**Background**

Hospitals, hotels and offices carry medicine, documents and meals by hand all day. They need an enclosed cabinet delivery robot: a self-driving cabinet on wheels that takes goods along corridors and through lifts, and gives them only to the right person. The maker is a sheet-metal fabricator and will build 300 a year.

**Goals**

- Carry 30 kg: 20 kg of heavy goods, with 10 kg of light goods kept above them.
- Take a carton 350 mm wide, 280 mm deep and 350 mm high.
- Drive at 1.0 m/s, and stop laden from that speed within 0.5 m.
- Run 15 hours a day at a mean draw of 40 W, and recharge in the other nine.
- Cross lift sills of 10 mm, laden, also from rest.
- Detect obstacles at shin height over at least 240 degrees, centred ahead.
- Let staff see what is inside without unlocking. A locked door withstands a 300 N pull at its handle, stays locked without power and can still be opened by key.
- Catch a spill of 2.5 litres inside.

**Constraints**

- At most 680 mm long, 420 mm wide and 1,350 mm high; at most 75 kg empty.
- Turn on the spot within an 800 mm circle.
- With the power off, one person can push it at 1 m/s with no more than 150 N.
- Level indoor floors, often wet from mopping; 10 to 40 °C.
- Existing charging docks give 29.2 V and 5 A. They need two flat contact faces at the rear, each within an outline of 85 x 12 mm, 23 mm apart between centres, centred 133.5 mm above the floor and standing 3 mm out.
- No injection moulds or press dies may be bought for this volume. Final assembly is by hand tools.

The designer's answer:

**What the duty asks**

I take 60 kg as the empty design mass, so 90 kg laden, or 883 N. Three cases govern: stopping laden, the 10 mm sill, and a pull on a locked door. Stopping at 1.5 m/s² takes 1²/(2 x 1.5) = 0.33 m and 90 x 1.5 = 135 N.

**Design decisions**

1. **The turning circle puts the driven wheels near the middle.** Two driven wheels stand 10 mm ahead of the body's middle, with a castor near each corner. The farthest corner of the head is then √(184² + 306²) = 357 mm from the turning point, a 714 mm circle. With the axle 200 mm behind the middle, two castors would do, but the circle grows to 1.1 m.

2. **Grip must not depend on the castors.** Six wheels on a rigid frame can leave the driven pair hanging over a dip. Each driven wheel therefore slides 10 mm up and down on two hardened 12 mm guides. Two springs of 2 N/mm, compressed by 47.5 mm, press it down with 190 N, and still with 150 N when it hangs 10 mm down in a dip. With the drive modules' own weight of 30 N each, the driven wheels carry 440 N, and the castors of the empty robot keep (589 − 440)/4 = 37 N each. Payload goes to the castors.

3. **Hub motors drive without gears.** Two inline gearmotors of about 100 mm would not fit in the 140 mm between the wheel carriers, and their gears would resist pushing.
   - Need: 135 N to speed up at the same 1.5 m/s² plus about 18 N of rolling drag gives 153/2 x 0.085 = 6.5 N m per wheel. The sill takes more: 233/2 x 0.085 = 9.9 N m. Steady driving takes under 1 N m.
   - Motor: 5 N m rated, 12 N m peak; 112 rpm on a 170 mm tyre is 1.0 m/s.
   - Axle: half the laden robot on one wheel, 441 N at 34 mm from where the set screws' flat begins, gives about 54 MPa in the bored 15 mm C45 axle.
   - Guides: the same load at 47 mm, shared by two guides, gives at most 61 MPa.
   - Two set screws on a flat hold the axle against 12 N m; this is to be tested.

4. **The obstacle sensor needs a slot through a body that carries load.** A lidar on the roof misses feet, and one flush in the front sees only 180 degrees. I cut a slot from 293 to 345 mm above the floor, running 258 mm back along both sides. Its rear wall is a blunt V, which leaves 270 degrees open. Six 14 mm steel posts behind the V carry the cabinet on a 3 mm deck. The skirt ends 0.8 mm below the cabinet and carries none of it.

5. **Folded sheet makes the cabinet.** Moulded shells are ruled out. A frame of 30 mm profiles would take 60 mm of the width, where 1.2 mm steel takes 2.4. Front, head and roof are one folded strip between two side walls. Two 20 x 6 bars stiffen the shelf: 50 N at the middle of each gives 59 MPa.

6. **Two doors, not one.** A single leaf would stand about 440 mm into the corridor; each of these stands out 205 mm. Acrylic windows show the contents. A 20 x 25 tube stiffens each leaf against twist. Sprung pivot pins let a door be hung without tools, a ball detent holds it shut and at 100 degrees, and a post stops it at 105.

7. **A dead bolt, not a slam latch,** because a card can lift a latch. The motor bolt enters the top of the leaf by 6 mm, and its self-locking screw holds it without power. A pull of 300 N at the handle gives 300 x 195/156 = 375 N at the bolt, which is rated at 500 N. A key on the roof frees both bolts by cable. Locks and door contacts sit on the frame, so no wire crosses a hinge.

8. **Wet floors and spills are kept from the electronics.** Folded housings cover the wheels above the base plate. The deck hatch has a foam gasket, and a washable tray lies over it. Once the doors are off their pins, the tray lifts out.

9. **The battery follows from the shift.** 25.6 V x 30 Ah = 768 Wh, or 19 hours at 40 W. A pack of 25 Ah would last 16 hours when new, but fall short of 15 once it had lost more than 6% of its capacity. At 5 A it charges in about six hours. It stands low in the base and lifts out through the hatch.

10. **Power-off behaviour.** A friction brake would stop staff from pushing a dead robot. Instead, a relay that drops without power lays a 1.5 ohm resistor across the driver's supply; the driver brakes the motors and then shorts them only at the stop button, while it has power. The base plate cools that resistor.

**Making**

- Panels, brackets and doors: DC01 and S235 steel, laser cut and folded. The skirt and cabinet are welded, ground flush and powder coated. A bead of sealant then closes the shelf's gaps at the walls, at the ends of its lip and round the duct.
- Posts, axles and guides: turned steel. Carriers: milled aluminium. Hub shells and covers: turned aluminium, each bearing seat cut in one chucking with its locating diameter.
- Contact block: milled acetal. Charging strips: milled brass.
- Floor tray: vacuum formed ABS, which needs only a simple hollow tool. Finger pulls: laser sintered PA12.
- Bought: castors, stators, magnet rings, tyres, bearings, ball bushes, battery, driver, computer, screen, sensors, locks and switches.

**Cables**

- Each motor cable leaves its hollow axle in a slack bow and ends in a plug under the base plate.
- One trunk joins base and cabinet by a plug in the deck, and climbs a corner duct to the head.

**Assembly**

1. Build each drive module on the bench. A press guides the magnets over the stator. A clamp holds the springs down, with 150 N, while the upper stirrup is screwed on.
2. Fit the modules under the base plate, then guards, housings, braking resistor and castors.
3. Add driver, computer, lidar, power board and battery.
4. Fit posts, skirt and deck.
5. Lower the finished cabinet onto two dowels, drive eight M6 screws through the door opening, and plug in the trunk.
6. Close the hatch, lay in the tray, hang the doors, lifting the tray to reach their lower pins, and fit the service cover.

For service, a drive module drops out after two screws and one plug. Plugs in the base are reached through the hatch or the side cover.

**Check against the brief**

- Size: met; 608 x 373 x 1,222 mm, of 680 x 420 x 1,350, over glass, strips, screw heads and roof cylinder. The side feet it still needs bring the width to 420 mm, which is the limit, so their tolerance must lie inside it.
- Mass: 60 kg by design; the parts may add up to about 66. Within 75, to be weighed.
- Turning circle: met, 714 of 800 mm.
- Payload: 10 kg on the shelf and 20 kg on the tray; to be tested.
- Carton: met. About 400 mm is free between the open doors, 412 mm under the shelf and 304 mm across the tray, for its 350, 350 and 280 mm.
- Speed: met, 1.0 m/s.
- Stopping: 0.33 m at normal grip, also with both wheels 10 mm down in a dip. On a wet floor, at a friction of 0.3, the tyres grip with 132 N on the level, or 0.36 m at 96 kg laden. In that dip they grip with 0.3 x 2 x (150 + 30) = 108 N, or 0.44 m; springs of 3.3 N/mm and 135 N a wheel would need 0.81 m there. Reaction time comes on top: 0.5 m leaves it 0.17 s dry, 0.14 s wet and 0.06 s in that wet dip, so the delay of lidar and controller is to be worked out and tested. Empty, the robot lifts its rear castors at about 2 x 37 x 0.432/(60 x 0.45) = 1.2 m/s². The controller therefore speeds up and brakes at 1.1 m/s², which takes 0.45 m, until the motors' current shows a mass of at least 80 kg; to be tested.
- Running time: met, 19 hours with a new battery, and still 15 once it has lost a fifth of its capacity. Recharging: met, about six hours switched off, or nearly nine while the robot draws 40 W. A day's 15 x 40/25.6 = 23.4 Ah is back in about seven of the nine hours even then.
- Sill: from rest on a dry floor, the front castors need about 0.93 x (942 − 440)/2 = 233 N at 96 kg laden, and the tyres grip with 0.6 x 440 = 264 N; to be tested. With 135 N of spring on each wheel they would grip with only 198 N. On a wet floor they grip with 132 N, so the sill is **missed from rest when laden**, and the controller backs off for a run-up. This stays open: the tyres must keep a friction of 233/440 = 0.53 when wet, or the buyer must say whether a run-up will do. Crossing at 0.3 m/s or more is to be tested.
- View: met, 270 degrees where 240 are asked.
- Seeing inside, staying locked without power, and opening by key: met.
- Door pull: the bolt has margin, but it holds only the top of the leaf. The free lower corner gives up to 4 mm per 100 N, so it can be prised; to be tested, and a second bolt at the sill may have to hold it. Drawing the bolt while someone pulls is to be tested too.
- Spill: met at a standstill. The tray is 40 mm deep and holds 6.6 litres to the brim. A watertight box of 350 x 280 mm takes up 3.7 litres of that and leaves 2.9; a tray 20 mm deep would leave 1.3. **Missed on the move:** braking at 1.5 m/s² heaps 2.5 litres about 49 mm high at the tray's front end, and it slops over the rim. The tray must become at least 12 mm deeper, and more for the wave, which is to be worked out. The shelf's lip stands 6 mm inside the tray's rim, so what runs over it drips into the tray; 14 mm nearer the doors, it would drip on the sill. The sealant round the shelf keeps a spill from seeping down to the deck; to be tested.
- Pushing: about 110 N estimated; to be tested.
- Dock contacts: met; two flat faces within 85 x 12 mm, 23 mm apart, centred 133.5 mm up and 3 mm out.
- Wet floors, 10 to 40 °C: to be tested.
- Tooling: met; no injection mould or press die is needed. Final assembly, from step 2 on, takes only hand tools.

Two weak spots remain. Without power, nothing holds the robot on a slope, so it is for level floors only. The narrow body also tips easily: when it is empty and its castors point inward, about 589 x 115/1,170 = 58 N sideways at the roof can be enough. Its springs let it lean about 2° before that, at about 15 N there or in a bend at 0.8 m/s², so the controller keeps bends under 0.6 m/s². A pull of 300 N at a door handle tips the robot unless it is held: even laden and with its castors pointing outward, 883 x 177/1,046 = 149 N is enough. Fixed feet low at both sides, out to 420 mm, must widen the stance. How they reach the base plate, between the wheel guards and the castors' swing, is to be worked out. They must clear the 10 mm sills, so the robot leans about 7° before they bear, and about 589 x 153/1,170 = 77 N still tips it, or less if the push follows it over; to be tested, and ballast in the base is to be worked out. The finger pulls must slip from the hand before the robot tips, and their shape is to be found by trial; the door is still tested at 300 N, with the robot held.

**Open points, not yet in the model that follows**

- Holding up its release: feet, pulls, the tyres' wet grip and the tray's depth.

design.py (build123d, millimetres) builds the pieces and their assembly, and ends with product, the parts list, where each made piece names the folder of its shop programs. Its other words: bodies: what moves as one, the first standing still; joins: how the copies of a body hold; joints: a tree, each at 0 in the pose drawn; stops: copies that meet at the end of a range; followers: pushed along until they touch; rolls: how it runs on the floor; springs: their two ends; cables: drawn only; order: each copy with the way it comes from, and how far; show: about six seconds of the product at work; along: threaded on before the wire is fixed; carries: the load of its use; yearly: how many are made in a year; spec: the ratings, loads, sizes and flows of such a product; drives: what moves each axis; tools: tool points with their payload. Part 1 of 4:

FILE: design.py
"""Enclosed cabinet delivery robot: a sheet-steel cabinet with two glazed, locked doors on a differential-drive base.

The robot drives toward +y and its doors face -x. The origin lies on the floor under the middle of the body;
the panels of the skirt and the cabinet share it, every other piece has its own.
"""

import math

from build123d import *


# ---------------------------------------------------------------- sheet and holes
SKIN = 1.2  # panels; every sheet is bent at an inside radius of its thickness
BRACKET = 2
HEAVY = 3
REAR_T = 2  # the skirt's rear panel takes the dock's push and carries the stop button
CLEAR = {3: 3.4, 4: 4.5, 6: 6.6}  # clearance holes
WIDE_CLEAR = {3: 3.8, 4: 5, 6: 7}  # clearance holes that meet welded studs, tabs and rails
PITCH = {3: 0.5, 4: 0.7, 5: 0.8, 6: 1.0}
CLINCH_HOLE = {3: 4.2, 4: 5.4, 6: 8.7}
STUD_SEAT, STUD_SEAT_DEPTH = 5.5, 1.2  # room for the flange of an M3 weld stud
GASKET_T, GASKET_FITTED = 1.5, 1  # foam gaskets are drawn free; fitted, they are squeezed by a third

# ---------------------------------------------------------------- body
SIDE, END, ROOF = 184, 288, 1170  # half width, half length, height
SIDE_IN, END_IN = SIDE - SKIN, END - SKIN
SKIRT_Z, SEAM_Z, SEAM_GAP = 120, 380, 0.8
SKIRT_TOP = SEAM_Z - SEAM_GAP  # the posts carry the cabinet, clear of the skirt
REAR_R, FRONT_R = 8, 15  # upright corners: the rear ones, and the front ones below the slot
REAR_RETURN, FRONT_RETURN = 26, 45  # from a corner to its butt weld, which is ground flush
SLOT_Z0, SLOT_Z1, SLOT_END = 293, 345, 30
SLOT_WALL_HALF = 62  # the slot's rear wall is a blunt V of 45 degrees, which leaves the lidar 270 degrees
SLOT_WALL_Y = SLOT_END + SIDE_IN - SLOT_WALL_HALF
SLOT_LAP = 6  # floor and roof of the slot run on behind its wall
CHIN, NOSE, BROW = (END, 991), (316, 1059), (271, ROOF)  # the head's profile, y and z
DEPTH_EYES, DEPTH_EYE_Z = [(39, 15), (-12, 7), (-39, 15)], 170  # x and diameter
SERVICE, SERVICE_Z, SERVICE_LAP, SERVICE_T, SERVICE_STEP = (430, 114), 212, 16, 3, 146  # the opening in the skirt's right side, and its cover

# ---------------------------------------------------------------- rear panel
STOP_AT, STOP_WELL_D, STOP_WELL_DEPTH = (-80, 194), 60, 49
STOP_WELL_WALL, STOP_FLANGE_D, STOP_FLANGE_T, STOP_STUD_PCD, STOP_HOLE = 2, 84, 3, 74, 22.3
DOCK_EYE_AT, DOCK_EYE, DOCK_EYE_STUDS = (0, 210), (63, 44), 60
JACK_AT, JACK_HOLE = (82, 200), 12.2
POWER_AT, POWER_HOLE = (119, 200), 22.2
APRON_W, APRON_Z = 124, 74
APRON_COVER_YS, APRON_FOOT, APRON_PLAY = (-285, -180), 20, 0.3  # the black box behind the apron
SONAR_X, SONAR_Z, SONAR_HOLE = 15.5, 93, 18.5
CONTACT_Z, CONTACT_PITCH = 133.5, 23
BOSS, BOSS_PROUD = (91, 17), 1  # insulating rim of each charging strip
STRIP, STRIP_T, STRIP_PROUD, STRIP_SCREWS, STRIP_THREAD = (85, 12), 10, 3, 56, 7
BLOCK, BLOCK_T, BLOCK_R, BLOCK_STUDS = (116, 48), 10, 4, (104, 30)
STRIP_PLAY, STRIP_CHAMFER = 0.2, 1
TERMINAL_X, TERMINAL_WINDOW = 12, (36, 9)  # the lead is screwed straight to the strip, with no plastic in between

# ---------------------------------------------------------------- chassis; above the base plate
PLATE_T, PLATE_INSET = 4, 3
PLATE_Z = SKIRT_Z - PLATE_T
DECK_Z, DECK_PLAY = SEAM_Z - HEAVY, 0.5
POST_D, POST_L, POST_THREAD = 14, DECK_Z - SKIRT_Z, 14
POSTS = [(s * x, y) for x, y in ((55, 128), (150, -120), (143, -266)) for s in (-1, 1)]
TAB_W, TAB_FOOT, TAB_H, TAB_HOLE = 30, 24, 22, 15
TAB_YS, END_TAB_X = (-150, 150), 115
HATCH, HATCH_Y, HATCH_LAP, HATCH_SCREWS = (200, 336), -66, 15, (214, 351)
TRUNK_AT, MOTOR_SOCKETS = (165, -263), [(-24, 120), (24, 120)]  # where the cabinet and the drive modules plug in
PANEL_THREAD, PANEL_HOLE, PANEL_BACK, PANEL_FLANGE, PANEL_NOSE, PANEL_NUT = 20, 20.2, 8, (24, 2.5), (18, 12), (23, 3)  # their sockets
PLUG_RING, PLUG_D, PLUG_L, ELBOW_Z, ELBOW_OUT = (23, 16), 20, 34, 24, 26
LOW_ANTENNA_AT, SIDE_ANTENNA_AT, ANTENNA_HOLE = (-125, 150), (145, 40), 10  # one looks out under the robot, the other through the plastic service cover

# ---------------------------------------------------------------- castors
CASTOR_X, CASTOR_Y, CASTOR_D, CASTOR_W, TRAIL = 146, 216, 75, 26, 31
CASTOR_PLATE, CASTOR_PLATE_T, CASTOR_HOLES = 66, 3, 52
HOOD_R, FORK_HALF, FORK_TAIL, FORK_T = 29, 20, 53, 2.5
FORK_TOP, FORK_BROW, FORK_FOOT, RACE_Z = 99, 84, 27, 107

# ---------------------------------------------------------------- drive wheel; its z runs outward from the middle of the tyre
WHEEL_X, AXLE_Y, WHEEL_D, WHEEL_HALF, TYRE_R = 132, 10, 170, 22, 12
DIMPLES, DIMPLE_PCD, DIMPLE_D, DIMPLE_DEPTH = 36, 154, 4.5, 3  # round the tyre's side walls
AXLE_Z = WHEEL_D / 2  # all six wheels stand on one level floor
RIM_D, LIP_D, LIP_T = 138, 141, 2
ROTOR_D, ROTOR_BORE, STACK_Z0, STACK_Z1, STATOR_D = 122, 113, -9, 11, 112
TEETH, POLES, TOOTH_W, YOKE_R, SHOE_R, WEB_HALF = 27, 30, 4, (33, 37), 53, 1.5
SHELL_MOUTH, SHELL_FLOOR, SHELL_ROOM_D, SHELL_BOSS_D, SHELL_RELIEF_D = -18, 18.5, 114, 36, 22
OUTER_BEARING, INNER_BEARING = (12, 17.1, 28, 8), (17, 22.8, 35, 10)  # 6001-2RS and 6003-2RS: bore, inner ring, outside, width
OUTER_BEARING_Z, INNER_BEARING_Z, SEAT_PRESS = SHELL_FLOOR - OUTER_BEARING[3], -28.5, 0.02  # the outer rings turn, so their seats are N7
SEAT_SLIP, END_FLOAT = 0.02, 0.2  # the inner rings stand still and slide on, so no press or cover screw loads the balls
COVER_D, COVER_SPIGOT_D, COVER_SPIGOT_Z, COVER_ROOM_D = RIM_D - 0.4, ROTOR_D - 0.05, -12, 114
COVER_FLOOR, COVER_BOSS_D, COVER_BOSS_Z, COVER_MOUTH_D = INNER_BEARING_Z + INNER_BEARING[3], 44, -30, 27
COVER_PCD, COVER_SCREWS, COVER_THREAD = 130, 6, 8
SEAL_CORD, SEAL_GROOVE_D, SEAL_GROOVE_W, SEAL_Z = 1.5, ROTOR_D - 2.4, 2, -15
AXLE_END, AXLE_SHOULDER, AXLE_D, AXLE_COLLAR_D, AXLE_BORE, AXLE_BORE_END = -64, -32, 15, 21, 8, -8
AXLE_TIP, AXLE_FLAT, AXLE_FLAT_Z = 18, 6.5, (-60, -34)
STATOR_SEAT_D, STATOR_HALF, KEY, KEY_L, KEY_DEPTH = 17, 7, 5, 12, 3  # DIN 6885
CLIP_GROOVE_D, CLIP_GROOVE_W = 16.2, 1.1  # DIN 471
WIRE_SLOT, WIRE_SLOT_Z = (10, 7), -13
MOTOR_CABLE_D, AXLE_SEAL_D, AXLE_SEAL_L = 6, 8.4, 10  # the seal is drawn free; the bore squeezes its wall by a sixth
LEAD_IN = 0.5

# ---------------------------------------------------------------- suspension, inside the guard
GUARD_X0, GUARD_X1, GUARD_HALF, GUARD_Z = 72, 173, 95, 44
GUARD_FOOT, GUARD_FOOT_X1, GUARD_SCREW_XS, GUARD_DRAIN = 22, 160, (84, 148), (104, 55)
GUARD_SCREW_Y = GUARD_HALF + 14
TRAVEL, GUIDE_D, GUIDE_Y, GUIDE_THREAD = 10, 12, 45, 18
SPIGOT_D, SPIGOT_L, SPIGOT_PLAY = 8, 2.5, 0.03  # the guides' ends stand in reamed holes, at the pitch of the carrier's bores
CARRIER, CARRIER_UNDER, CARRIER_MOUTH_D, SET_SCREW_X, SET_SCREW_L = (30, 122, 60), 29, 14, 7, 20
CARRIER_TOP = AXLE_Z - CARRIER_UNDER + CARRIER[2]
GUIDE_X = WHEEL_X + AXLE_SHOULDER - CARRIER[0] / 2
BUSH_D, BUSH_L, SPRING_SEAT = 21, 57, (24, 13, 2.5)  # LM12L ball bush, and the ISO 7089 washer that shuts it in
STIRRUP_W, STIRRUP_H, UPPER_STIRRUP_H, STIRRUP_HALF, STIRRUP_TOE, STIRRUP_HOLE = 32, 73, 56, 67, 91, 81
STIRRUP_Z = PLATE_Z - HEAVY  # the two stirrups meet foot to foot under the base plate, so the closed module drops out as one
GUIDE_Z0, GUIDE_Z1 = STIRRUP_Z - STIRRUP_H + HEAVY, STIRRUP_Z + UPPER_STIRRUP_H - HEAVY
GUIDE_L = GUIDE_Z1 - GUIDE_Z0 + 2 * SPIGOT_L
SPRING_Z = CARRIER_TOP + SPRING_SEAT[2]
SPRING_D, SPRING_WIRE, SPRING_COILS, SPRING_FREE = 22, 2, 10, 95  # 2 N/mm: two press each wheel down with 190 N, and with 150 N in a dip; each castor of the empty robot keeps 37 N
SPRING_L = GUIDE_Z1 - SPRING_Z
REBOUND_D, REBOUND_T, BUFFER, BUFFER_STUD = 24, 3, (25, GUIDE_Z1 - CARRIER_TOP - TRAVEL), 12
WHEEL_WELL, STIRRUP_WELL = (62, 174), (35, 2 * (STIRRUP_HALF + HEAVY + 1))
HOUSING_XS, HOUSING_HALF, HOUSING_Z, HOUSING_SCREW_X = (66, 168), 92, 191, 116

# ---------------------------------------------------------------- battery and electronics in the base
BATTERY, BATTERY_Y, PAD_T, PAD_SQUEEZE, TRAY_H, TRAY_SCREWS = (125, 230, 180), -30, 5, 1.5, 24, (90, 190)
BATTERY_Z = SKIRT_Z + BRACKET + PAD_T - PAD_SQUEEZE
ROD_Y, ROD_L, BAR_W, BAR_H = 126, 210, 32, 13
STACK_Y, STACK_POSTS, STACK_STEP = 198, (168, 96), 60
STACK_PLATE_W, STACK_PLATE_Y = 184, (-56, 86)
LOWER_PLATE_Z = SKIRT_Z + STACK_STEP
UPPER_PLATE_Z = LOWER_PLATE_Z + BRACKET + STACK_STEP
DRIVER, DRIVER_SCREWS = (150, 96, 31), (130, 76)
RESISTOR, RESISTOR_FOOT_T, RESISTOR_SCREWS = (65, 48, 24), 4, (35, 37)  # the braking resistor, which the base plate cools
COMPUTER, COMPUTER_SCREWS, COMPUTER_SOCKETS = (140, 100, 40), (120, 80), (-30, -15, 0, 15, 30)
SOCKET = 5  # how far a socket with its plug stands out
LIDAR_Y, LIDAR_HOLE, LIDAR_BASE_D, LIDAR_D, LIDAR_TOP, LIDAR_SCREWS = 222, 76, 73, 52, 338, 40
DEPTH_CAMERA, DEPTH_SCREWS, DEPTH_GAP = (100, 24, 20), 88, 1.5
DEPTH_Y = END_IN - DEPTH_GAP - DEPTH_CAMERA[1] / 2
BOARD_T = 1.6
POWER_BOARD, POWER_BOARD_Y, POWER_BOARD_RISE = (210, 76), -208, 10
POWER_BOARD_HOLES = [(x, y) for x in (-100, -20, 38, 100) for y in (-33, 33)]
POWER_PLUGS = {"battery": (80, 30), "motors": (2, 30), "brake": (21, 31), "strips": (54, -29), "jack": (70, -29), "button": (88, -29),
               "stop": (-30, 29), "control": (-50, 29), "computer": (-72, 29), "head": (-86, 29)}
MAIN_FUSE_AT, MAIN_FUSE_PEG = (86, 12), 2.4
POLE_GAP, STRIP_POLE_GAP = 7.2, 5  # between the two leads of an XT60 and of an XT30 plug

# ---------------------------------------------------------------- cabinet
DOOR_Y, DOOR_HALF, SILL_Z, LINTEL_Z = -20, 238, 445, 1117  # the opening
GAP, END_PLAY, LEAF_DEPTH = 2, 1, 20
LEAF_W, LEAF_H = DOOR_HALF - 1.5 * GAP, LINTEL_Z - SILL_Z - 2 * GAP - END_PLAY
WINDOW, WINDOW_R, WINDOW_ZS = (164, 296), 12, (171, 487)  # middles, over the leaf's lower edge
PULL, PULL_R, PULL_EDGE, PULL_Z = (19, 50), 5, 20, 599
PULL_DEPTH, PULL_WALL, PULL_UNDERCUT = 16, 1.5, 12
PIVOT_EDGE, PIVOT_DEPTH, DOOR_SWING = 20, 10, 105
PIVOT_X, PIVOT_Y = PIVOT_DEPTH - SIDE, DOOR_HALF - GAP - PIVOT_EDGE
PIVOT_BUSH_D, BUSH_FLANGE_T, PIVOT_PIN_D, PIVOT_STROKE, PIVOT_THREAD, PIVOT_HEX, PIVOT_KNOB = 8, 1, 5.95, 7, 10, (13, 5), (16, 12)  # sprung pivot pins
SLEEVE_D, SLEEVE_L, SLEEVE_FLANGE, SLEEVE_BORE = 6, 8, (12, 1), 4.2
TOOTH_X, TOOTH_Y, QUADRANT_R = 20, 20, 26.5  # where the pivot plate's tooth meets the stay post, seen from the pivot
DETENT_R, DETENT_ANGLE, DETENT_HOLE, DOOR_HELD = 22, -DOOR_SWING / 2, 2.5, 100  # a sprung ball in the sill holds the door shut and open, and clears the leaf alike at both ends of its swing
DETENT, DETENT_BALL, DETENT_STROKE, DETENT_GAP = (5, 12), 3, 0.9, 0.25
STILE, STILE_WALL, STILE_R = (20, 25), 1.5, 2.5  # the tube that stiffens a leaf against twist: 100 N move its free lower corner under 4 mm
STILE_L = LEAF_H - 2 * (SKIN + HEAVY)
PANE_T, PANE_SIDE_LAP, PANE_INNER_LAP, PANE_OUTER_LAP, PANE_STUD = 3, 4, 9.5, 18, 10
RETAINER, RETAINER_STUDS = (150, 16), 110
BAR_T, BAR_DEPTH, BAR_OVER, JAMB_DEPTH, JAMB_SETBACK = 4, 38, 14, 12, 1.5  # sill, lintel and jambs
LOCK_Y, LOCK, LOCK_FOOT, LOCK_SCREWS, BOLT, BOLT_OUT, BOLT_STROKE = 60, (17, 56, 32), 28, (21, 44), (8, 10), 9, 10
BOLT_GUIDE, BOLT_HEAD, BOLT_PLAY, BOLT_LEAD = 12, (12, 14, 2), 0.2, 1.5  # the head rests on the end of the guide
STRIKE_PLAY = (1.6, 3)  # of the bolt in the leaf's slot, in all
REED, REED_Y, REED_GAP = (14, 23, 6), 110, 3  # the door's contact and its magnet
CHECK_W, CHECK_H, CHECK_FOOT, CHECK_PAD = 60, 16, 15, 3  # the angle that the doors shut against
SHELF_Z, SHELF_EDGE, SHELF_LIP, SHELF_FLANGE = 881, -135, 10, 12  # the lip stands up, and keeps what rolls on the shelf
SHELF_BAR, SHELF_BAR_XS = (20, 6, 564), (-120, 20)  # stiffeners under the shelf
DUCT, DUCT_Z = 32, (470, 1125)  # it leaves a hand's room over the trunk's plug
FLOOR_Z, FLOOR_T, FLOOR_DEPTH, FLOOR_PLAY, FLOOR_NOTCH, FLOOR_DRAFT, FLOOR_RS = 388, 2.5, 40, 1.5, 40, 5, (14, 7)  # the floor tray holds 6.6 litres; its sheet thins as it is drawn
FLOOR_FOOT_D, FLOOR_FEET = 20, [(x, y) for x in (-128, 0, 128) for y in (-210, -70, 70, 210)]
RAIL_FOOT, RAIL_H, RAIL_HOLE, END_RAIL, SIDE_RAIL, RAIL_SCREW_END = 26, 14, 16, 250, 340, 30
RAIL_EAR, RAIL_EAR_HOLE = (56, 24), 46  # the side rails' screws stand clear of the sill, under a straight driver
DOWEL_D, DOWEL_L = 6, 12
LIGHT, LIGHT_X, LIGHT_Z = (12, 8, 500), -170, 720
CLIP_YS, CLIP_DROP = (-190, -30, 130), 8

# ---------------------------------------------------------------- head and roof
GLASS, GLASS_R, GLASS_T = (198, 113), 8, 1.5
SCREEN, SCREEN_DEPTH, SCREEN_SCREWS = (167, 97), 20, (140, 50)
SCREEN_SOCKETS, SCREEN_SOCKET_Y = (-60, -30, 0, 30, 60), 42
YOKE = (186, 68)  # it holds the glass on a foam gasket, which presses with about 120 N
GRILLE_X, GRILLE_HOLE, GRILLE_STEP, GRILLE_RINGS = 140, 2.2, 4.3, (6, 12, 18, 24, 30, 18)
SPEAKER_W, SPEAKER_STUDS = 52, 42
READER_WINDOW, READER_DEPTH, READER_STUDS = (56, 45), 22, 76
LOCK_BOARD, LOCK_BOARD_HOLES, LOCK_BOARD_RISE, LID_RISE, LID_SKIRT = (96, 64), (56, 54), 6, 15, 12
LOCK_PLUGS = {"supply": (1, 12), "screen": (1, -10), "front lock": (-1, 17), "rear lock": (-1, 1), "rear light": (-1, -12), "front light": (-1, -22)}  # edge and y
TURRET_Y, TURRET_D, TURRET_H, TURRET_WINDOW_D, TURRET_WINDOW_T = 92, 66, 52, 63, 2
TURRET_BORE, TURRET_FLOOR, TURRET_PCD, TURRET_HOLE, ROOF_HOLE, CAMERA_SCREWS = 58, 6, 48, 12, 36, 24
RELEASE_AT, RELEASE_HEAD = (-105, 214), (14, 1)  # the key that opens both locks without power
RELEASE_THREAD, RELEASE_HOLE, RELEASE_DEEP = 12, 12.2, 28
MIC_Y, MIC_R, MIC_HOLE = 205, 22, 2

UP, DOWN, RIGHT, LEFT, AHEAD, BACK = (0, 0, 1), (0, 0, -1), (1, 0, 0), (-1, 0, 0), (0, 1, 0), (0, -1, 0)
SIDES = (-1, 1)
ON = (Align.CENTER, Align.CENTER, Align.MIN)
UNDER = (Align.CENTER, Align.CENTER, Align.MAX)


# ================================================================ shared geometry
def facet(low, high):
    """The outer face of the head between two points of its profile: y runs up the slope, z outward."""
    return Plane((0, (low[0] + high[0]) / 2, (low[1] + high[1]) / 2), LEFT, (0, high[1] - low[1], low[0] - high[0]))


FACE, JAW = facet(NOSE, BROW), facet(CHIN, NOSE)
REAR = Plane((0, -END, 0), RIGHT, BACK)


def grid(across, along, x=0, y=0):
    return [(x + i * across / 2, y + k * along / 2) for i in SIDES for k in SIDES]


def ring(diameter, count, start=0, x=0, y=0):
    turns = [math.radians(start + 360 * k / count) for k in range(count)]
    return [(x + diameter / 2 * math.cos(a), y + diameter / 2 * math.sin(a)) for a in turns]


def folded(plane, points, t, r=None):
    """The section of a folded sheet: the points run along one face, the metal lies to their left, r is the inside radius."""
    face = [Vector(*p) for p in points]
    ways = [(b - a).normalized() for a, b in zip(face, face[1:])]
    lefts = [Vector(-w.Y, w.X) for w in ways]
    shifts = [lefts[0], *((a + b) / (1 + a.dot(b)) for a, b in zip(lefts, lefts[1:])), lefts[-1]]
    back = [p + s * t for p, s in zip(face, shifts)]
    with BuildSketch(plane) as section:
        Polygon(*face, *back[::-1], align=None)
        for k in range(1, len(face) - 1):
            outer, inner = (face[k], back[k]) if ways[k - 1].cross(ways[k]).Z > 0 else (back[k], face[k])
            fillet(section.vertices().sort_by_distance(outer)[0], (r or t) + t)
            fillet(section.vertices().sort_by_distance(inner)[0], r or t)
    return section.sketch


def channel(plane, width, height, t):
    return folded(plane, [(-width / 2, height), (-width / 2, 0), (width / 2, 0), (width / 2, height)], t)


def half_section(points):
    """The section of a turned piece, as radius and z."""
    with BuildSketch(Plane.XZ) as section:
        Polygon(*points, align=None)
    return section.sketch


def holes(points, d, plane=Plane.XY):
    with BuildSketch(plane) as circles:
        with Locations(*points):
            Circle(d / 2)
    return circles.sketch


def footprint(z, inset, front_r):
    """The body seen from above, inset from its outer faces."""
    with BuildSketch(Plane.XY.offset(z)) as plan:
        Rectangle(2 * (SIDE - inset), 2 * (END - inset))
        fillet(plan.vertices().group_by(Axis.Y)[0], REAR_R - inset)
        fillet(plan.vertices().group_by(Axis.Y)[-1], front_r)
    return plan.sketch


def behind_slot(z):
    """The room behind the slot's wall, which the posts and cables rise through."""
    half, y = SLOT_WALL_HALF - SLOT_LAP * math.tan(math.radians(22.5)), SLOT_WALL_Y - SLOT_LAP
    heel = SLOT_END - SLOT_LAP / 2
    x = half + y - heel
    with BuildSketch(Plane.XY.offset(z)) as plan:
        Polygon((-SIDE, -END), (SIDE, -END), (SIDE, heel), (x, heel), (half, y), (-half, y), (-x, heel), (-SIDE, heel), align=None)
    return plan.sketch


def side_view():
    with BuildSketch(Plane.YZ) as view:
        Polygon((-END, SEAM_Z), (END, SEAM_Z), CHIN, NOSE, BROW, (-END, ROOF), align=None)
        for corner, radius in ((CHIN, SKIN), (NOSE, 2 * SKIN), (BROW, 2 * SKIN)):
            fillet(view.vertices().sort_by_distance((*corner, 0))[0], radius)
    return view.sketch


# where the screws, studs and pins stand
CASTORS = grid(2 * CASTOR_X, 2 * CASTOR_Y)
CASTOR_SCREWS = [p for x, y in CASTORS for p in grid(CASTOR_HOLES, CASTOR_HOLES, x, y)]
GUIDES = grid(2 * GUIDE_X, 2 * GUIDE_Y, y=AXLE_Y)
STIRRUP_BOLTS = grid(2 * GUIDE_X, 2 * STIRRUP_HOLE, y=AXLE_Y)
CARRIERS = [(s * GUIDE_X, AXLE_Y) for s in SIDES]
GUARD_SCREWS = [p for x in GUARD_SCREW_XS for p in grid(2 * x, 2 * GUARD_SCREW_Y, y=AXLE_Y)]
HOUSING_SCREWS = grid(2 * HOUSING_SCREW_X, 2 * GUARD_SCREW_Y, y=AXLE_Y)
APRON_SCREWS = grid(APRON_W + APRON_FOOT + 2, APRON_COVER_YS[1] - APRON_COVER_YS[0] - 30, y=sum(APRON_COVER_YS) / 2)
RESISTOR_POINTS = grid(*RESISTOR_SCREWS, y=POWER_BOARD_Y)
SERVICE_SCREWS = [p for k in (1, 3) for p in grid(k * SERVICE_STEP, SERVICE[1] + SERVICE_LAP, y=SERVICE_Z)]
HATCH_POINTS = grid(*HATCH_SCREWS) + grid(HATCH_SCREWS[0], HATCH_SCREWS[1] / 3) + [(0, s * HATCH_SCREWS[1] / 2) for s in SIDES]
DECK_THREADS = [(x, HATCH_Y + y) for x, y in HATCH_POINTS]
TABS = [(s * SIDE_IN, y, s, 0) for s in SIDES for y in TAB_YS] + [(s * END_TAB_X, y, 0, way) for y, way in ((REAR_T - END, -1), (END_IN, 1)) for s in SIDES]  # place and outward way
TAB_SCREWS = [(x - u * TAB_HOLE, y - v * TAB_HOLE) for x, y, u, v in TABS]
RODS = [(0, BATTERY_Y + s * ROD_Y) for s in SIDES]
POWER_POSTS = [(x, POWER_BOARD_Y + y) for x, y in POWER_BOARD_HOLES]
PLATE_THREADS = {3: POWER_POSTS, 4: grid(*TRAY_SCREWS, y=BATTERY_Y) + grid(*STACK_POSTS, y=STACK_Y) + GUARD_SCREWS + HOUSING_SCREWS + APRON_SCREWS + RESISTOR_POINTS}
END_RAIL_XS = [s * (END_RAIL / 2 - RAIL_SCREW_END) for s in SIDES]
CABINET_SCREWS = [(x, s * (END_IN - RAIL_HOLE)) for s in SIDES for x in END_RAIL_XS] + grid(2 * (SIDE_IN - RAIL_EAR_HOLE), SIDE_RAIL - 2 * RAIL_SCREW_END)
DOWELS = [(0, s * (END_IN - RAIL_HOLE)) for s in SIDES]
STRIP_ZS = [CONTACT_Z + s * CONTACT_PITCH / 2 for s in SIDES]
STAY = Vector(TOOTH_X + SLEEVE_D / 2, TOOTH_Y).rotate(Axis.Z, -DOOR_SWING)
PIVOTS = [(PIVOT_X, DOOR_Y + s * PIVOT_Y) for s in SIDES]
STAYS = [(PIVOT_X + STAY.X, DOOR_Y + s * (PIVOT_Y + STAY.Y)) for s in SIDES]
DETENT_AT, DETENT_OPEN = (Vector(DETENT_R, 0).rotate(Axis.Z, DETENT_ANGLE + turn) for turn in (0, DOOR_HELD))
DETENTS = [(PIVOT_X + DETENT_AT.X, DOOR_Y + s * (PIVOT_Y + DETENT_AT.Y)) for s in SIDES]
LOCKS = [(PIVOT_X, DOOR_Y + s * LOCK_Y) for s in SIDES]
LOCK_SCREW_POINTS = [(x + LOCK_SCREWS[0], y + s * LOCK_SCREWS[1] / 2) for x, y in LOCKS for s in SIDES]
REEDS = [(LEAF_DEPTH - SIDE + REED_GAP + REED[0] / 2, DOOR_Y + s * REED_Y) for s in SIDES]
RETAINER_ZS = (WINDOW_ZS[0] - WINDOW[1] / 2 - PANE_STUD, sum(WINDOW_ZS) / 2, WINDOW_ZS[1] + WINDOW[1] / 2 + PANE_STUD)


# ================================================================ chassis
def make_base_plate():
    with BuildPart() as plate:
        extrude(footprint(0, PLATE_INSET, FRONT_R - PLATE_INSET), PLATE_T)
        with BuildSketch():
            with Locations(*[(s * WHEEL_X, AXLE_Y) for s in SIDES]):
                RectangleRounded(*WHEEL_WELL, 6)
            with Locations(*[(x + math.copysign(5, x), y) for x, y in CARRIERS]):
                RectangleRounded(STIRRUP_WELL[0] + 10, STIRRUP_WELL[1], 2)  # the upper stirrups rise through here
            with Locations((0, -END)):
                RectangleRounded(APRON_W + 6, 72, 6)  # the contact block and the sonars pass here
        extrude(amount=PLATE_T, mode=Mode.SUBTRACT)
        for points, d in (
            (MOTOR_SOCKETS, PANEL_HOLE), ([LOW_ANTENNA_AT], ANTENNA_HOLE),
            (POSTS + RODS, CLEAR[6]), (CASTOR_SCREWS + STIRRUP_BOLTS, CLINCH_HOLE[6]), (TAB_SCREWS, WIDE_CLEAR[4]), (grid(*DRIVER_SCREWS, y=STACK_Y), CLEAR[4]),
            *((points, d) for d, points in PLATE_THREADS.items()),
        ):
            extrude(holes(points, d), PLATE_T, mode=Mode.SUBTRACT)
    return plate.part


def make_deck():
    with BuildPart() as deck:
        extrude(footprint(0, REAR_T + DECK_PLAY, 2), HEAVY)
        with BuildSketch():
            with Locations((0, HATCH_Y)):
                RectangleRounded(*HATCH, 15)  # the battery and the fuses come out here
        extrude(amount=HEAVY, mode=Mode.SUBTRACT)
        for points, d in ((POSTS, CLEAR[6]), (CABINET_SCREWS, CLINCH_HOLE[6]), (DOWELS, DOWEL_D), ([TRUNK_AT], PANEL_HOLE), (DECK_THREADS, 3)):
            extrude(holes(points, d), HEAVY, mode=Mode.SUBTRACT)
    return deck.part


def make_hatch_cover():
    with BuildPart() as cover:
        with BuildSketch():
            RectangleRounded(HATCH[0] + 2 * HATCH_LAP, HATCH[1] + 2 * HATCH_LAP, 12)
        extrude(amount=BRACKET)
        extrude(holes(HATCH_POINTS, CLEAR[3]), BRACKET, mode=Mode.SUBTRACT)
    return cover.part


def make_hatch_gasket():
    with BuildPart() as gasket:
        with BuildSketch():
            RectangleRounded(HATCH[0] + 2 * HATCH_LAP, HATCH[1] + 2 * HATCH_LAP, 12)
            RectangleRounded(*HATCH, 15, mode=Mode.SUBTRACT)
        extrude(amount=GASKET_T)
        extrude(holes(HATCH_POINTS, CLEAR[3]), GASKET_T, mode=Mode.SUBTRACT)
    return gasket.part


def make_apron_cover():
    """Keeps splash from the sonars, the braking resistor and the notch in the base plate; a bead of sealant closes its corners"""
    bend, wall, (back, front) = 2 * SKIN, APRON_W / 2, APRON_COVER_YS
    half = [(wall + APRON_FOOT, PLATE_Z - SKIN), (wall, PLATE_Z - SKIN), (wall, APRON_Z)]
    with BuildPart() as cover:
        extrude(folded(Plane.XZ.offset(bend - front), [(-x, z) for x, z in half] + half[::-1], SKIN), front - bend - back)
        extrude(folded(Plane.YZ, [(back, APRON_Z), (front, APRON_Z), (front, PLATE_Z - APRON_PLAY)], SKIN), wall - bend, both=True)
        extrude(holes(APRON_SCREWS, CLEAR[4], Plane.XY.offset(PLATE_Z)), -SKIN, mode=Mode.SUBTRACT)
    return cover.part


def chamfered_end(d):
    return [(d / 2 - LEAD_IN, 0), (d / 2, LEAD_IN)]


def tapped_rod(end, length, depth):
    """A rod with an M6 thread in each end; end gives the radius and z of its outline there."""
    with BuildPart() as rod:
        revolve(half_section([(0, 0), *end, *[(r, length - z) for r, z in end[::-1]], (0, length)]))
        for face in (Plane.XY.offset(length), Plane((0, 0, 0), z_dir=DOWN)):
            with Locations(face):
                Cylinder(3, depth, align=UNDER, mode=Mode.SUBTRACT)
                Cylinder(2.5, depth + 3, align=UNDER, mode=Mode.SUBTRACT)
    return rod.part


def make_post():
    return tapped_rod(chamfered_end(POST_D), POST_L, POST_THREAD)


def make_battery_tray():
    wide, long = (size + 2 * BRACKET + 1 for size in BATTERY[:2])
    with BuildPart() as tray:
        extrude(channel(Plane.XZ, wide, TRAY_H, BRACKET), long / 2 - 2 * BRACKET, both=True)
        extrude(channel(Plane.YZ, long, TRAY_H, BRACKET), wide / 2 - 2 * BRACKET, both=True)
        extrude(holes(grid(*TRAY_SCREWS), CLEAR[4]), BRACKET, mode=Mode.SUBTRACT)
    return tray.part


def make_battery_pad():
    with BuildPart() as pad:
        with BuildSketch():
            RectangleRounded(BATTERY[0] - 5, BATTERY[1] - 5, 5)
        extrude(amount=PAD_T)
        extrude(holes(grid(*TRAY_SCREWS), 12), PAD_T, mode=Mode.SUBTRACT)  # room for the screw heads
    return pad.part


def make_battery_bar():
    with BuildPart() as bar:
        extrude(channel(Plane.XZ, BAR_W, BAR_H, BRACKET), ROD_Y + 10, both=True)
        extrude(holes([(0, -ROD_Y), (0, ROD_Y)], CLEAR[6]), BRACKET, mode=Mode.SUBTRACT)
    return bar.part


def make_stack_plate():
    """One plate for both levels: the lower carries the computer and the depth camera, the upper the lidar."""
    with BuildPart() as plate:
        with BuildSketch():
            with Locations((0, sum(STACK_PLATE_Y) / 2)):
                RectangleRounded(STACK_PLATE_W, STACK_PLATE_Y[1] - STACK_PLATE_Y[0], 6)
        extrude(amount=BRACKET)
        extrude(holes(grid(*STACK_POSTS) + grid(*COMPUTER_SCREWS), CLEAR[4]), BRACKET, mode=Mode.SUBTRACT)
        small = grid(LIDAR_SCREWS, LIDAR_SCREWS, y=LIDAR_Y - STACK_Y) + [(s * DEPTH_SCREWS / 2, DEPTH_Y - STACK_Y) for s in SIDES]
        extrude(holes(small, CLEAR[3]), BRACKET, mode=Mode.SUBTRACT)
    return plate.part


def bare_board(size, points):
    with BuildPart() as board:
        with BuildSketch():
            Rectangle(*size)
        extrude(amount=BOARD_T)
        extrude(holes(points, 3.2), BOARD_T, mode=Mode.SUBTRACT)
    return board.part


def make_power_board():
    with BuildPart() as board:
        add(bare_board(POWER_BOARD, POWER_BOARD_HOLES))
        extrude(holes([MAIN_FUSE_AT], MAIN_FUSE_PEG), BOARD_T, mode=Mode.SUBTRACT)
    return board.part


def make_lock_board():
    return bare_board(LOCK_BOARD, grid(*LOCK_BOARD_HOLES))


# ================================================================ suspension
def make_wheel_guard():
    """The box round the right wheel, about the middle of the axles."""
    bend = 2 * BRACKET
    with BuildPart() as guard:
        plan = [(GUARD_X0, -GUARD_HALF), (GUARD_X1, -GUARD_HALF), (GUARD_X1, GUARD_HALF), (GUARD_X0, GUARD_HALF)]
        extrude(folded(Plane.XY.offset(GUARD_Z), plan, BRACKET), PLATE_Z - GUARD_Z)
        for s in SIDES:
            with Locations((GUARD_X0, s * GUARD_HALF, PLATE_Z)):
                Box(GUARD_FOOT_X1 + BRACKET - GUARD_X0, 2 * bend, bend + BRACKET, align=(Align.MIN, Align.CENTER, Align.MAX), mode=Mode.SUBTRACT)  # bend relief
            inside = s * (GUARD_HALF - BRACKET)
            foot = [(inside, GUARD_Z), (inside, PLATE_Z), (s * (GUARD_HALF + GUARD_FOOT), PLATE_Z)]
            extrude(folded(Plane.YZ.offset(GUARD_X0), foot[::-s], BRACKET), GUARD_FOOT_X1 - GUARD_X0)
        feet = [(x, s * GUARD_SCREW_Y) for x in GUARD_SCREW_XS for s in SIDES]
        extrude(holes(feet, CLEAR[4], Plane.XY.offset(PLATE_Z)), -BRACKET, mode=Mode.SUBTRACT)
        extrude(holes([(HOUSING_SCREW_X, s * GUARD_SCREW_Y) for s in SIDES], 6, Plane.XY.offset(PLATE_Z)), -BRACKET, mode=Mode.SUBTRACT)  # room for the tips of the housing's screws
        extrude(holes([GUARD_DRAIN], 4, Plane.XZ), GUARD_HALF, both=True, mode=Mode.SUBTRACT)
    return guard.part


def make_wheel_housing():
    """Stands on the base plate over the right wheel, and keeps its spray from the electronics; a bead of sealant closes its corners"""
    bend, (inner, outer), inside = 2 * SKIN, HOUSING_XS, HOUSING_HALF - SKIN
    half = [(GUARD_SCREW_Y + 7, SKIRT_Z), (inside, SKIRT_Z), (inside, HOUSING_Z - SKIN)]
    feet = Plane.XY.offset(SKIRT_Z)
    with BuildPart() as housing:
        extrude(folded(Plane.XZ, [(outer, SKIRT_Z), (outer, HOUSING_Z), (inner, HOUSING_Z), (inner, SKIRT_Z)], SKIN), HOUSING_HALF - bend, both=True)
        extrude(folded(Plane.YZ.offset(inner + bend), [(-y, z) for y, z in half] + half[::-1], SKIN), outer - inner - 2 * bend)
        extrude(holes([(HOUSING_SCREW_X, s * GUARD_SCREW_Y) for s in SIDES], CLEAR[4], feet), SKIN, mode=Mode.SUBTRACT)
        extrude(holes([(x, s * GUARD_SCREW_Y) for x in GUARD_SCREW_XS for s in SIDES], 6, feet), SKIN, mode=Mode.SUBTRACT)  # room for the tips of the guard's screws
    return housing.part


GUIDE_POINTS, SET_SCREW_POINTS = [(0, s * GUIDE_Y) for s in SIDES], [(s * SET_SCREW_X, 0) for s in SIDES]


def guide_bracket(high):
    """Holds one end of a wheel's two guides; its feet lie on z = 0."""
    inside = STIRRUP_HALF - HEAVY
    half = [(STIRRUP_TOE, 0), (inside, 0), (inside, high - HEAVY)]
    with BuildPart() as bracket:
        extrude(folded(Plane.YZ, [(-y, z) for y, z in half] + half[::-1], HEAVY), STIRRUP_W / 2, both=True)
        extrude(holes([(0, s * STIRRUP_HOLE) for s in SIDES], CLEAR[6]), HEAVY, mode=Mode.SUBTRACT)
        extrude(holes(GUIDE_POINTS, SPIGOT_D), high, mode=Mode.SUBTRACT)
    return bracket.part


def make_stirrup():
    with BuildPart() as stirrup:
        add(guide_bracket(STIRRUP_H))
        extrude(holes(SET_SCREW_POINTS, CLEAR[6]), STIRRUP_H, mode=Mode.SUBTRACT)  # a key reaches the set screws here
    return stirrup.part


def make_upper_stirrup():
    """The springs stand 35 mm over the guides' ends; a clamp holds it down, with 150 N, while the guides' screws go in."""
    return guide_bracket(UPPER_STIRRUP_H)


def guide_end():
    spigot, shaft, c = (SPIGOT_D - SPIGOT_PLAY) / 2, GUIDE_D / 2, 0.3
    return [(spigot - c, 0), (spigot, c), (spigot, SPIGOT_L), (shaft - LEAD_IN, SPIGOT_L), (shaft, SPIGOT_L + LEAD_IN)]


def make_guide():
    return tapped_rod(guide_end(), GUIDE_L, GUIDE_THREAD)


def make_carrier():
    """Rolls on the guides and holds the axle, which runs along x through the origin."""
    top = Plane.XY.offset(CARRIER[2] - CARRIER_UNDER)
    with BuildPart() as carrier:
        with Locations((0, 0, -CARRIER_UNDER)):
            Box(*CARRIER, align=ON)
        Cylinder(AXLE_D / 2, CARRIER[0], rotation=(0, 90, 0), mode=Mode.SUBTRACT)
        chamfer(carrier.edges().filter_by(GeomType.CIRCLE).sort_by(Axis.X)[-1], LEAD_IN)  # the axle comes from +x
        extrude(holes(GUIDE_POINTS, BUSH_D, top), -BUSH_L, mode=Mode.SUBTRACT)
        chamfer(carrier.edges().filter_by(GeomType.CIRCLE).group_by(Axis.Z)[-1], LEAD_IN)
        extrude(holes(GUIDE_POINTS, CARRIER_MOUTH_D, top), -CARRIER[2], mode=Mode.SUBTRACT)
        for d, depth in ((6, BUFFER_STUD + 2), (5, BUFFER_STUD + 5)):
            extrude(holes([(0, 0)], d, top), -depth, mode=Mode.SUBTRACT)
        extrude(holes(SET_SCREW_POINTS, 6), -CARRIER_UNDER, mode=Mode.SUBTRACT)
    return carrier.part


def make_spring():
    return tube(SPRING_D, SPRING_D - 2 * SPRING_WIRE, SPRING_L)


def make_rebound_ring():
    return tube(REBOUND_D, GUIDE_D + 0.2, REBOUND_T)


# ================================================================ hub motor
def axle_steps():
    """Each diameter of the axle with the z at which it ends, from the inner end outward."""
    return [(AXLE_D - 0.03, AXLE_SHOULDER), (INNER_BEARING[0] - SEAT_SLIP, COVER_FLOOR), (AXLE_COLLAR_D, -STATOR_HALF),
            (STATOR_SEAT_D - 0.03, OUTER_BEARING_Z - END_FLOAT), (OUTER_BEARING[0] - SEAT_SLIP, AXLE_TIP)]


def axle_outline():
    """Radius and z along the axle; every step has a lead-in on the side that a part comes from."""
    steps, c = axle_steps(), LEAD_IN
    points = [(steps[0][0] / 2 - c, AXLE_END), (steps[0][0] / 2, AXLE_END + c)]
    for (d, z), (next_d, _) in zip(steps, steps[1:]):
        if next_d > d:
            points += [(d / 2, z), (next_d / 2 - c, z), (next_d / 2, z + c)]
        else:
            points += [(d / 2, z - c), (d / 2 - c, z), (next_d / 2, z)]
    return points + [(steps[-1][0] / 2, AXLE_TIP - c), (steps[-1][0] / 2 - c, AXLE_TIP)]


def make_axle():
    point = AXLE_BORE / 2 / math.tan(math.radians(70))
    with BuildPart() as axle:
        revolve(half_section([(AXLE_BORE / 2, AXLE_END), *axle_outline(), (0, AXLE_TIP), (0, AXLE_BORE_END + point), (AXLE_BORE / 2, AXLE_BORE_END)]))
        with BuildSketch(Plane.XY.offset(STATOR_HALF)):
            Circle(STATOR_SEAT_D)
            Circle(CLIP_GROOVE_D / 2, mode=Mode.SUBTRACT)
        extrude(amount=CLIP_GROOVE_W, mode=Mode.SUBTRACT)
        with BuildSketch(Plane.YZ.offset(STATOR_SEAT_D / 2 - KEY_DEPTH)):
            SlotOverall(KEY_L, KEY, rotation=90)
        extrude(amount=KEY, mode=Mode.SUBTRACT)
        with BuildSketch(Plane.YZ):  # the motor's leads leave the bore here
            with Locations((0, WIRE_SLOT_Z)):
                SlotOverall(*WIRE_SLOT, rotation=90)
        extrude(amount=AXLE_COLLAR_D, mode=Mode.SUBTRACT)
        with Locations((AXLE_FLAT, 0, AXLE_FLAT_Z[0])):  # the set screws bear on this flat and take the torque
            Box(AXLE_D, AXLE_D, AXLE_FLAT_Z[1] - AXLE_FLAT_Z[0], align=(Align.MIN, Align.CENTER, Align.MIN), mode=Mode.SUBTRACT)
    return axle.part


def shell_outside():
    rim, lip, c = RIM_D / 2, LIP_D / 2, LEAD_IN
    return [(rim - c, SHELL_MOUTH), (rim, SHELL_MOUTH + c), (rim, WHEEL_HALF - LIP_T), (lip, WHEEL_HALF - LIP_T), (lip, WHEEL_HALF - c), (lip - c, WHEEL_HALF)]


def shell_inside():
    """From the mouth inward: rotor seat, its shoulder, bearing seat, relief for the inner ring."""
    seat, c = (OUTER_BEARING[2] - SEAT_PRESS) / 2, LEAD_IN
    return [(ROTOR_D / 2 + c, SHELL_MOUTH), (ROTOR_D / 2, SHELL_MOUTH + 2 * c), (ROTOR_D / 2, STACK_Z1), (seat + c, STACK_Z1), (seat, STACK_Z1 + c),
            (seat, SHELL_FLOOR), (SHELL_RELIEF_D / 2, SHELL_FLOOR), (SHELL_RELIEF_D / 2, SHELL_FLOOR + 1)]


def make_hub_shell():
    with BuildPart() as shell:
        revolve(half_section([*shell_outside(), (0, WHEEL_HALF), (0, SHELL_FLOOR + 1), *shell_inside()[::-1]]))
        with BuildSketch(Plane.XY.offset(STACK_Z1)):  # room for the windings
            Circle(SHELL_ROOM_D / 2)
            Circle(SHELL_BOSS_D / 2, mode=Mode.SUBTRACT)
        extrude(amount=SHELL_FLOOR - STACK_Z1, mode=Mode.SUBTRACT)
        for d, depth in ((3, COVER_THREAD), (2.5, COVER_THREAD + 2)):
            extrude(holes(ring(COVER_PCD, COVER_SCREWS), d, Plane.XY.offset(SHELL_MOUTH)), depth, mode=Mode.SUBTRACT)
    return shell.part


def cover_spigot():
    """From the spigot's end to the rim of the flange."""
    spigot, c = COVER_SPIGOT_D / 2, LEAD_IN
    return [(spigot - c, COVER_SPIGOT_Z), (spigot, COVER_SPIGOT_Z - 2 * c), (spigot, SHELL_MOUTH), (COVER_D / 2, SHELL_MOUTH)]


def cover_back():
    """From the end of the bearing boss to the rim of the flange."""
    boss, c = COVER_BOSS_D / 2, LEAD_IN
    return [(boss - c, COVER_BOSS_Z), (boss, COVER_BOSS_Z + c), (boss, -WHEEL_HALF), (COVER_D / 2 - c, -WHEEL_HALF), (COVER_D / 2, c - WHEEL_HALF)]


def cover_inside():
    seat, c = (INNER_BEARING[2] - SEAT_PRESS) / 2, LEAD_IN
    return [(COVER_ROOM_D / 2, COVER_SPIGOT_Z), (COVER_ROOM_D / 2, COVER_FLOOR), (seat + c, COVER_FLOOR), (seat, COVER_FLOOR - c),
            (seat, INNER_BEARING_Z), (COVER_MOUTH_D / 2, INNER_BEARING_Z), (COVER_MOUTH_D / 2, COVER_BOSS_Z)]


def make_hub_cover():
    with BuildPart() as cover:
        revolve(half_section([*cover_back(), *cover_spigot()[::-1], *cover_inside()]))
        with BuildSketch(Plane.XY.offset(SEAL_Z)):
            Circle(COVER_D / 2)
            Circle(SEAL_GROOVE_D / 2, mode=Mode.SUBTRACT)
        extrude(amount=SEAL_GROOVE_W / 2, both=True, mode=Mode.SUBTRACT)
        extrude(holes(ring(COVER_PCD, COVER_SCREWS), CLEAR[3], Plane.XY.offset(SHELL_MOUTH)), -WHEEL_HALF, mode=Mode.SUBTRACT)
    return cover.part


def make_tyre():
    with BuildPart() as tyre:
        Cylinder(WHEEL_D / 2, 2 * WHEEL_HALF)
        fillet(tyre.edges().filter_by(GeomType.CIRCLE), TYRE_R)
        Cylinder(RIM_D / 2 + 0.03, 2 * WHEEL_HALF, mode=Mode.SUBTRACT)
        with Locations((0, 0, WHEEL_HALF)):
            Cylinder(LIP_D / 2 + 0.1, LIP_T, align=UNDER, mode=Mode.SUBTRACT)
        for s in SIDES:
            extrude(holes(ring(DIMPLE_PCD, DIMPLES), DIMPLE_D, Plane.XY.offset(s * WHEEL_HALF)), -s * DIMPLE_DEPTH, mode=Mode.SUBTRACT)
    return tyre.part


def make_stator():
    with BuildPart() as stator:
        with BuildSketch(Plane.XY.offset(STACK_Z0)):
            Circle(STATOR_D / 2)
            Circle(SHOE_R, mode=Mode.SUBTRACT)
            with PolarLocations(SHOE_R, TEETH, 180 / TEETH):
                Rectangle(10, 2.5, mode=Mode.SUBTRACT)
            with PolarLocations((YOKE_R[0] + STATOR_D / 2) / 2, TEETH):
                Rectangle(STATOR_D / 2 - YOKE_R[0] - 2, TOOTH_W)
            Circle(YOKE_R[1])
            Circle(YOKE_R[0], mode=Mode.SUBTRACT)
        extrude(amount=STACK_Z1 - STACK_Z0)
        Cylinder(YOKE_R[0] + 1, 2 * WEB_HALF)
        Cylinder(14, 2 * STATOR_HALF)
        Cylinder(STATOR_SEAT_D / 2, 2 * STATOR_HALF, mode=Mode.SUBTRACT)
        Box(STATOR_SEAT_D / 2 + 2.3, KEY, 2 * STATOR_HALF, align=(Align.MIN, Align.CENTER, Align.CENTER), mode=Mode.SUBTRACT)
    return stator.part


def make_windings():
    high = STACK_Z1 - STACK_Z0
    with BuildPart() as coil:
        with BuildSketch(Plane.YZ.offset(YOKE_R[1] + 1)):
            with Locations((0, (STACK_Z0 + STACK_Z1) / 2)):
                RectangleRounded(TOOTH_W + 4.2, high + 7, 3)
                Rectangle(TOOTH_W, high, mode=Mode.SUBTRACT)
        extrude(amount=SHOE_R - YOKE_R[1] - 2)
    with BuildPart() as windings:
        with PolarLocations(0, TEETH):
            add(coil.part)
    return windings.part


def make_sensor_board():
    """Hall sensors and the encoder's reading head, on three feet at the stator's yoke."""
    with BuildPart() as board:
        with Locations((0, 0, COVER_FLOOR + 3)):
            Cylinder(YOKE_R[1], 1.2, align=ON)
            Cylinder(17, 1.2, align=ON, mode=Mode.SUBTRACT)
        extrude(holes(ring(sum(YOKE_R), 3, 60), 3.5, Plane.XY.offset(STACK_Z0)), COVER_FLOOR + 3.5 - STACK_Z0)
    return board.part


def make_rotor():
    with BuildPart() as rotor:
        with BuildSketch(Plane.XY.offset(STACK_Z0)):
            Circle(ROTOR_D / 2 - 0.03)
            Circle(ROTOR_BORE / 2, mode=Mode.SUBTRACT)
            with PolarLocations(ROTOR_BORE / 2, POLES):
                Rectangle(4, 1.5, mode=Mode.SUBTRACT)  # gaps between the magnets
        extrude(amount=STACK_Z1 - STACK_Z0)
    return rotor.part


def make_seal():
    """The O-ring with its free cord; groove and bore squeeze it by a fifth."""
    with BuildPart() as seal:
        Torus((ROTOR_D + SEAL_GROOVE_D) / 4, SEAL_CORD / 2)
    return seal.part


# ================================================================ skirt
def make_skirt_side():
    """Flat: x is the robot's y, and y its height."""
    back, front = REAR_RETURN - END, END - FRONT_RETURN
    with BuildPart() as side:
        with BuildSketch():
            Polygon((back, SKIRT_Z), (front, SKIRT_Z), (front, SLOT_Z0), (SLOT_END, SLOT_Z0), (SLOT_END, SLOT_Z1), (END, SLOT_Z1), (END, SKIRT_TOP), (back, SKIRT_TOP), align=None)
        extrude(amount=SKIN)
    return side.part


def make_service_side():
    """The right side: the plugs of computer, driver and lidar are reached through it."""
    with BuildPart() as side:
        add(make_skirt_side())
        with BuildSketch():
            with Locations((0, SERVICE_Z)):
                RectangleRounded(*SERVICE, 10)
        extrude(amount=SKIN, mode=Mode.SUBTRACT)
        extrude(holes(SERVICE_SCREWS, CLINCH_HOLE[3]), SKIN, mode=Mode.SUBTRACT)
    return side.part

def make_service_cover():
    """Plastic, so that it is also the radio's window."""
    with BuildPart() as cover:
        with BuildSketch():
            with Locations((0, SERVICE_Z)):
                RectangleRounded(SERVICE[0] + 2 * SERVICE_LAP, SERVICE[1] + 2 * SERVICE_LAP, 8)
        extrude(amount=SERVICE_T)
        extrude(holes(SERVICE_SCREWS, WIDE_CLEAR[3]), SERVICE_T, mode=Mode.SUBTRACT)
    return cover.part


def make_skirt_front():
    plan = [(SIDE, END - FRONT_RETURN), (SIDE, END), (-SIDE, END), (-SIDE, END - FRONT_RETURN)]
    with BuildPart() as front:
        extrude(folded(Plane.XY.offset(SKIRT_Z), plan, SKIN, FRONT_R - SKIN), SLOT_Z0 - SKIRT_Z)
        for x, d in DEPTH_EYES:
            extrude(holes([(x, DEPTH_EYE_Z)], d, Plane.XZ.offset(-END)), SKIN, mode=Mode.SUBTRACT)
    return front.part


def make_skirt_rear():
    plan = [(-SIDE, REAR_RETURN - END), (-SIDE, -END), (SIDE, -END), (SIDE, REAR_RETURN - END)]
    with BuildPart() as rear:
        extrude(folded(Plane.XY.offset(SKIRT_Z), plan, REAR_T, REAR_R - REAR_T), SKIRT_TOP - SKIRT_Z)
        with BuildSketch(REAR):  # the apron, which hangs down to the dock's height
            with Locations((0, SKIRT_Z)):
                RectangleRounded(APRON_W, 2 * (SKIRT_Z - APRON_Z), 2)
        extrude(amount=-REAR_T)
        with BuildSketch(REAR):
            for at, d in ((STOP_AT, STOP_WELL_D), (JACK_AT, JACK_HOLE), (POWER_AT, POWER_HOLE), ((-SONAR_X, SONAR_Z), SONAR_HOLE), ((SONAR_X, SONAR_Z), SONAR_HOLE)):
                with Locations(at):
                    Circle(d / 2)
            with Locations(DOCK_EYE_AT):
                RectangleRounded(*DOCK_EYE, 1)
            with Locations(*[(0, z) for z in STRIP_ZS]):
                SlotOverall(BOSS[0] + 0.6, BOSS[1] + 0.6)
        extrude(amount=-REAR_T, mode=Mode.SUBTRACT)
    return rear.part


def make_slot_floor():
    with BuildPart() as floor:
        extrude(footprint(SLOT_Z0, SKIN, FRONT_R - SKIN), -SKIN)
        extrude(behind_slot(SLOT_Z0), -SKIN, mode=Mode.SUBTRACT)
        extrude(holes([(0, LIDAR_Y)], LIDAR_HOLE, Plane.XY.offset(SLOT_Z0)), -SKIN, mode=Mode.SUBTRACT)
    return floor.part


def make_slot_wall():
    plan = [(SIDE_IN, SLOT_END), (SLOT_WALL_HALF, SLOT_WALL_Y), (-SLOT_WALL_HALF, SLOT_WALL_Y), (-SIDE_IN, SLOT_END)]
    with BuildPart() as wall:
        extrude(folded(Plane.XY.offset(SLOT_Z0), plan, SKIN), SLOT_Z1 - SLOT_Z0)
    return wall.part


def make_slot_roof():
    with BuildPart() as roof:
        extrude(folded(Plane.YZ, [(0, SLOT_Z1), (END, SLOT_Z1), (END, SKIRT_TOP)], SKIN), SIDE_IN, both=True)
        extrude(behind_slot(SLOT_Z1), SKIN, mode=Mode.SUBTRACT)
    return roof.part


def angle(length, foot, high, points=(), d=0):
    """A bracket along y: its back stands at x = 0, its foot points to -x."""
    with BuildPart() as bracket:
        extrude(folded(Plane.XZ, [(-foot, 0), (0, 0), (0, high)], BRACKET), length / 2, both=True)
        if points:
            extrude(holes(points, d), BRACKET, mode=Mode.SUBTRACT)
    return bracket.part


def make_skirt_tab():
    return angle(TAB_W, TAB_FOOT, TAB_H, [(-TAB_HOLE, 0)], CLINCH_HOLE[4])


def well_outside():
    """Radius and z, from the closed end to the flange; z = 0 lies against the inside of the panel."""
    wall, bottom = STOP_WELL_D / 2 + STOP_WELL_WALL, REAR_T - STOP_WELL_DEPTH - STOP_WELL_WALL
    return [(wall - LEAD_IN, bottom), (wall, bottom + LEAD_IN), (wall, -STOP_FLANGE_T), (STOP_FLANGE_D / 2, -STOP_FLANGE_T), (STOP_FLANGE_D / 2, 0)]


def make_stop_well():
    floor, studs = REAR_T - STOP_WELL_DEPTH, ring(STOP_STUD_PCD, 3, 60)
    with BuildPart() as well:
        revolve(half_section([(STOP_HOLE / 2, floor - STOP_WELL_WALL), *well_outside(), (STOP_WELL_D / 2, 0), (STOP_WELL_D / 2, floor), (STOP_HOLE / 2, floor)]))
        extrude(holes(studs, WIDE_CLEAR[3]), -STOP_FLANGE_T, mode=Mode.SUBTRACT)
        extrude(holes(studs, STUD_SEAT), -STUD_SEAT_DEPTH, mode=Mode.SUBTRACT)
    return well.part


STRIP_FLOOR = REAR_T + STRIP_PROUD - STRIP_T
STRIP_ROWS = [(0, s * CONTACT_PITCH / 2) for s in SIDES]
STRIP_HOLES = [(x, 0) for x in (-STRIP_SCREWS / 2, TERMINAL_X, STRIP_SCREWS / 2)]


def make_contact_block():
    """z = 0 lies against the inside of the rear panel."""
    with BuildPart() as block:
        with BuildSketch():
            RectangleRounded(*BLOCK, BLOCK_R)
        extrude(amount=-BLOCK_T)
        with BuildSketch():
            with Locations(*STRIP_ROWS):
                SlotOverall(*BOSS)
        extrude(amount=REAR_T + BOSS_PROUD)
        with BuildSketch(Plane.XY.offset(STRIP_FLOOR)):
            with Locations(*STRIP_ROWS):
                SlotOverall(STRIP[0] + STRIP_PLAY, STRIP[1] + STRIP_PLAY)
        extrude(amount=STRIP_T, mode=Mode.SUBTRACT)
        with BuildSketch():
            with Locations(*STRIP_ROWS):
                SlotOverall(*TERMINAL_WINDOW)
        extrude(amount=-BLOCK_T, mode=Mode.SUBTRACT)
        extrude(holes(grid(STRIP_SCREWS, CONTACT_PITCH), CLEAR[3]), -BLOCK_T, mode=Mode.SUBTRACT)
        extrude(holes(grid(*BLOCK_STUDS), WIDE_CLEAR[3]), -BLOCK_T, mode=Mode.SUBTRACT)
        extrude(holes(grid(*BLOCK_STUDS), STUD_SEAT), -STUD_SEAT_DEPTH, mode=Mode.SUBTRACT)
    return block.part


def make_charging_strip():
    with BuildPart() as strip:
        with BuildSketch():
            SlotOverall(*STRIP)
        extrude(amount=STRIP_T)
        chamfer(strip.edges().group_by(Axis.Z)[-1], STRIP_CHAMFER)
        for d, depth in ((3, STRIP_THREAD), (2.5, STRIP_THREAD + 1)):
            extrude(holes(STRIP_HOLES, d), depth, mode=Mode.SUBTRACT)
    return strip.part
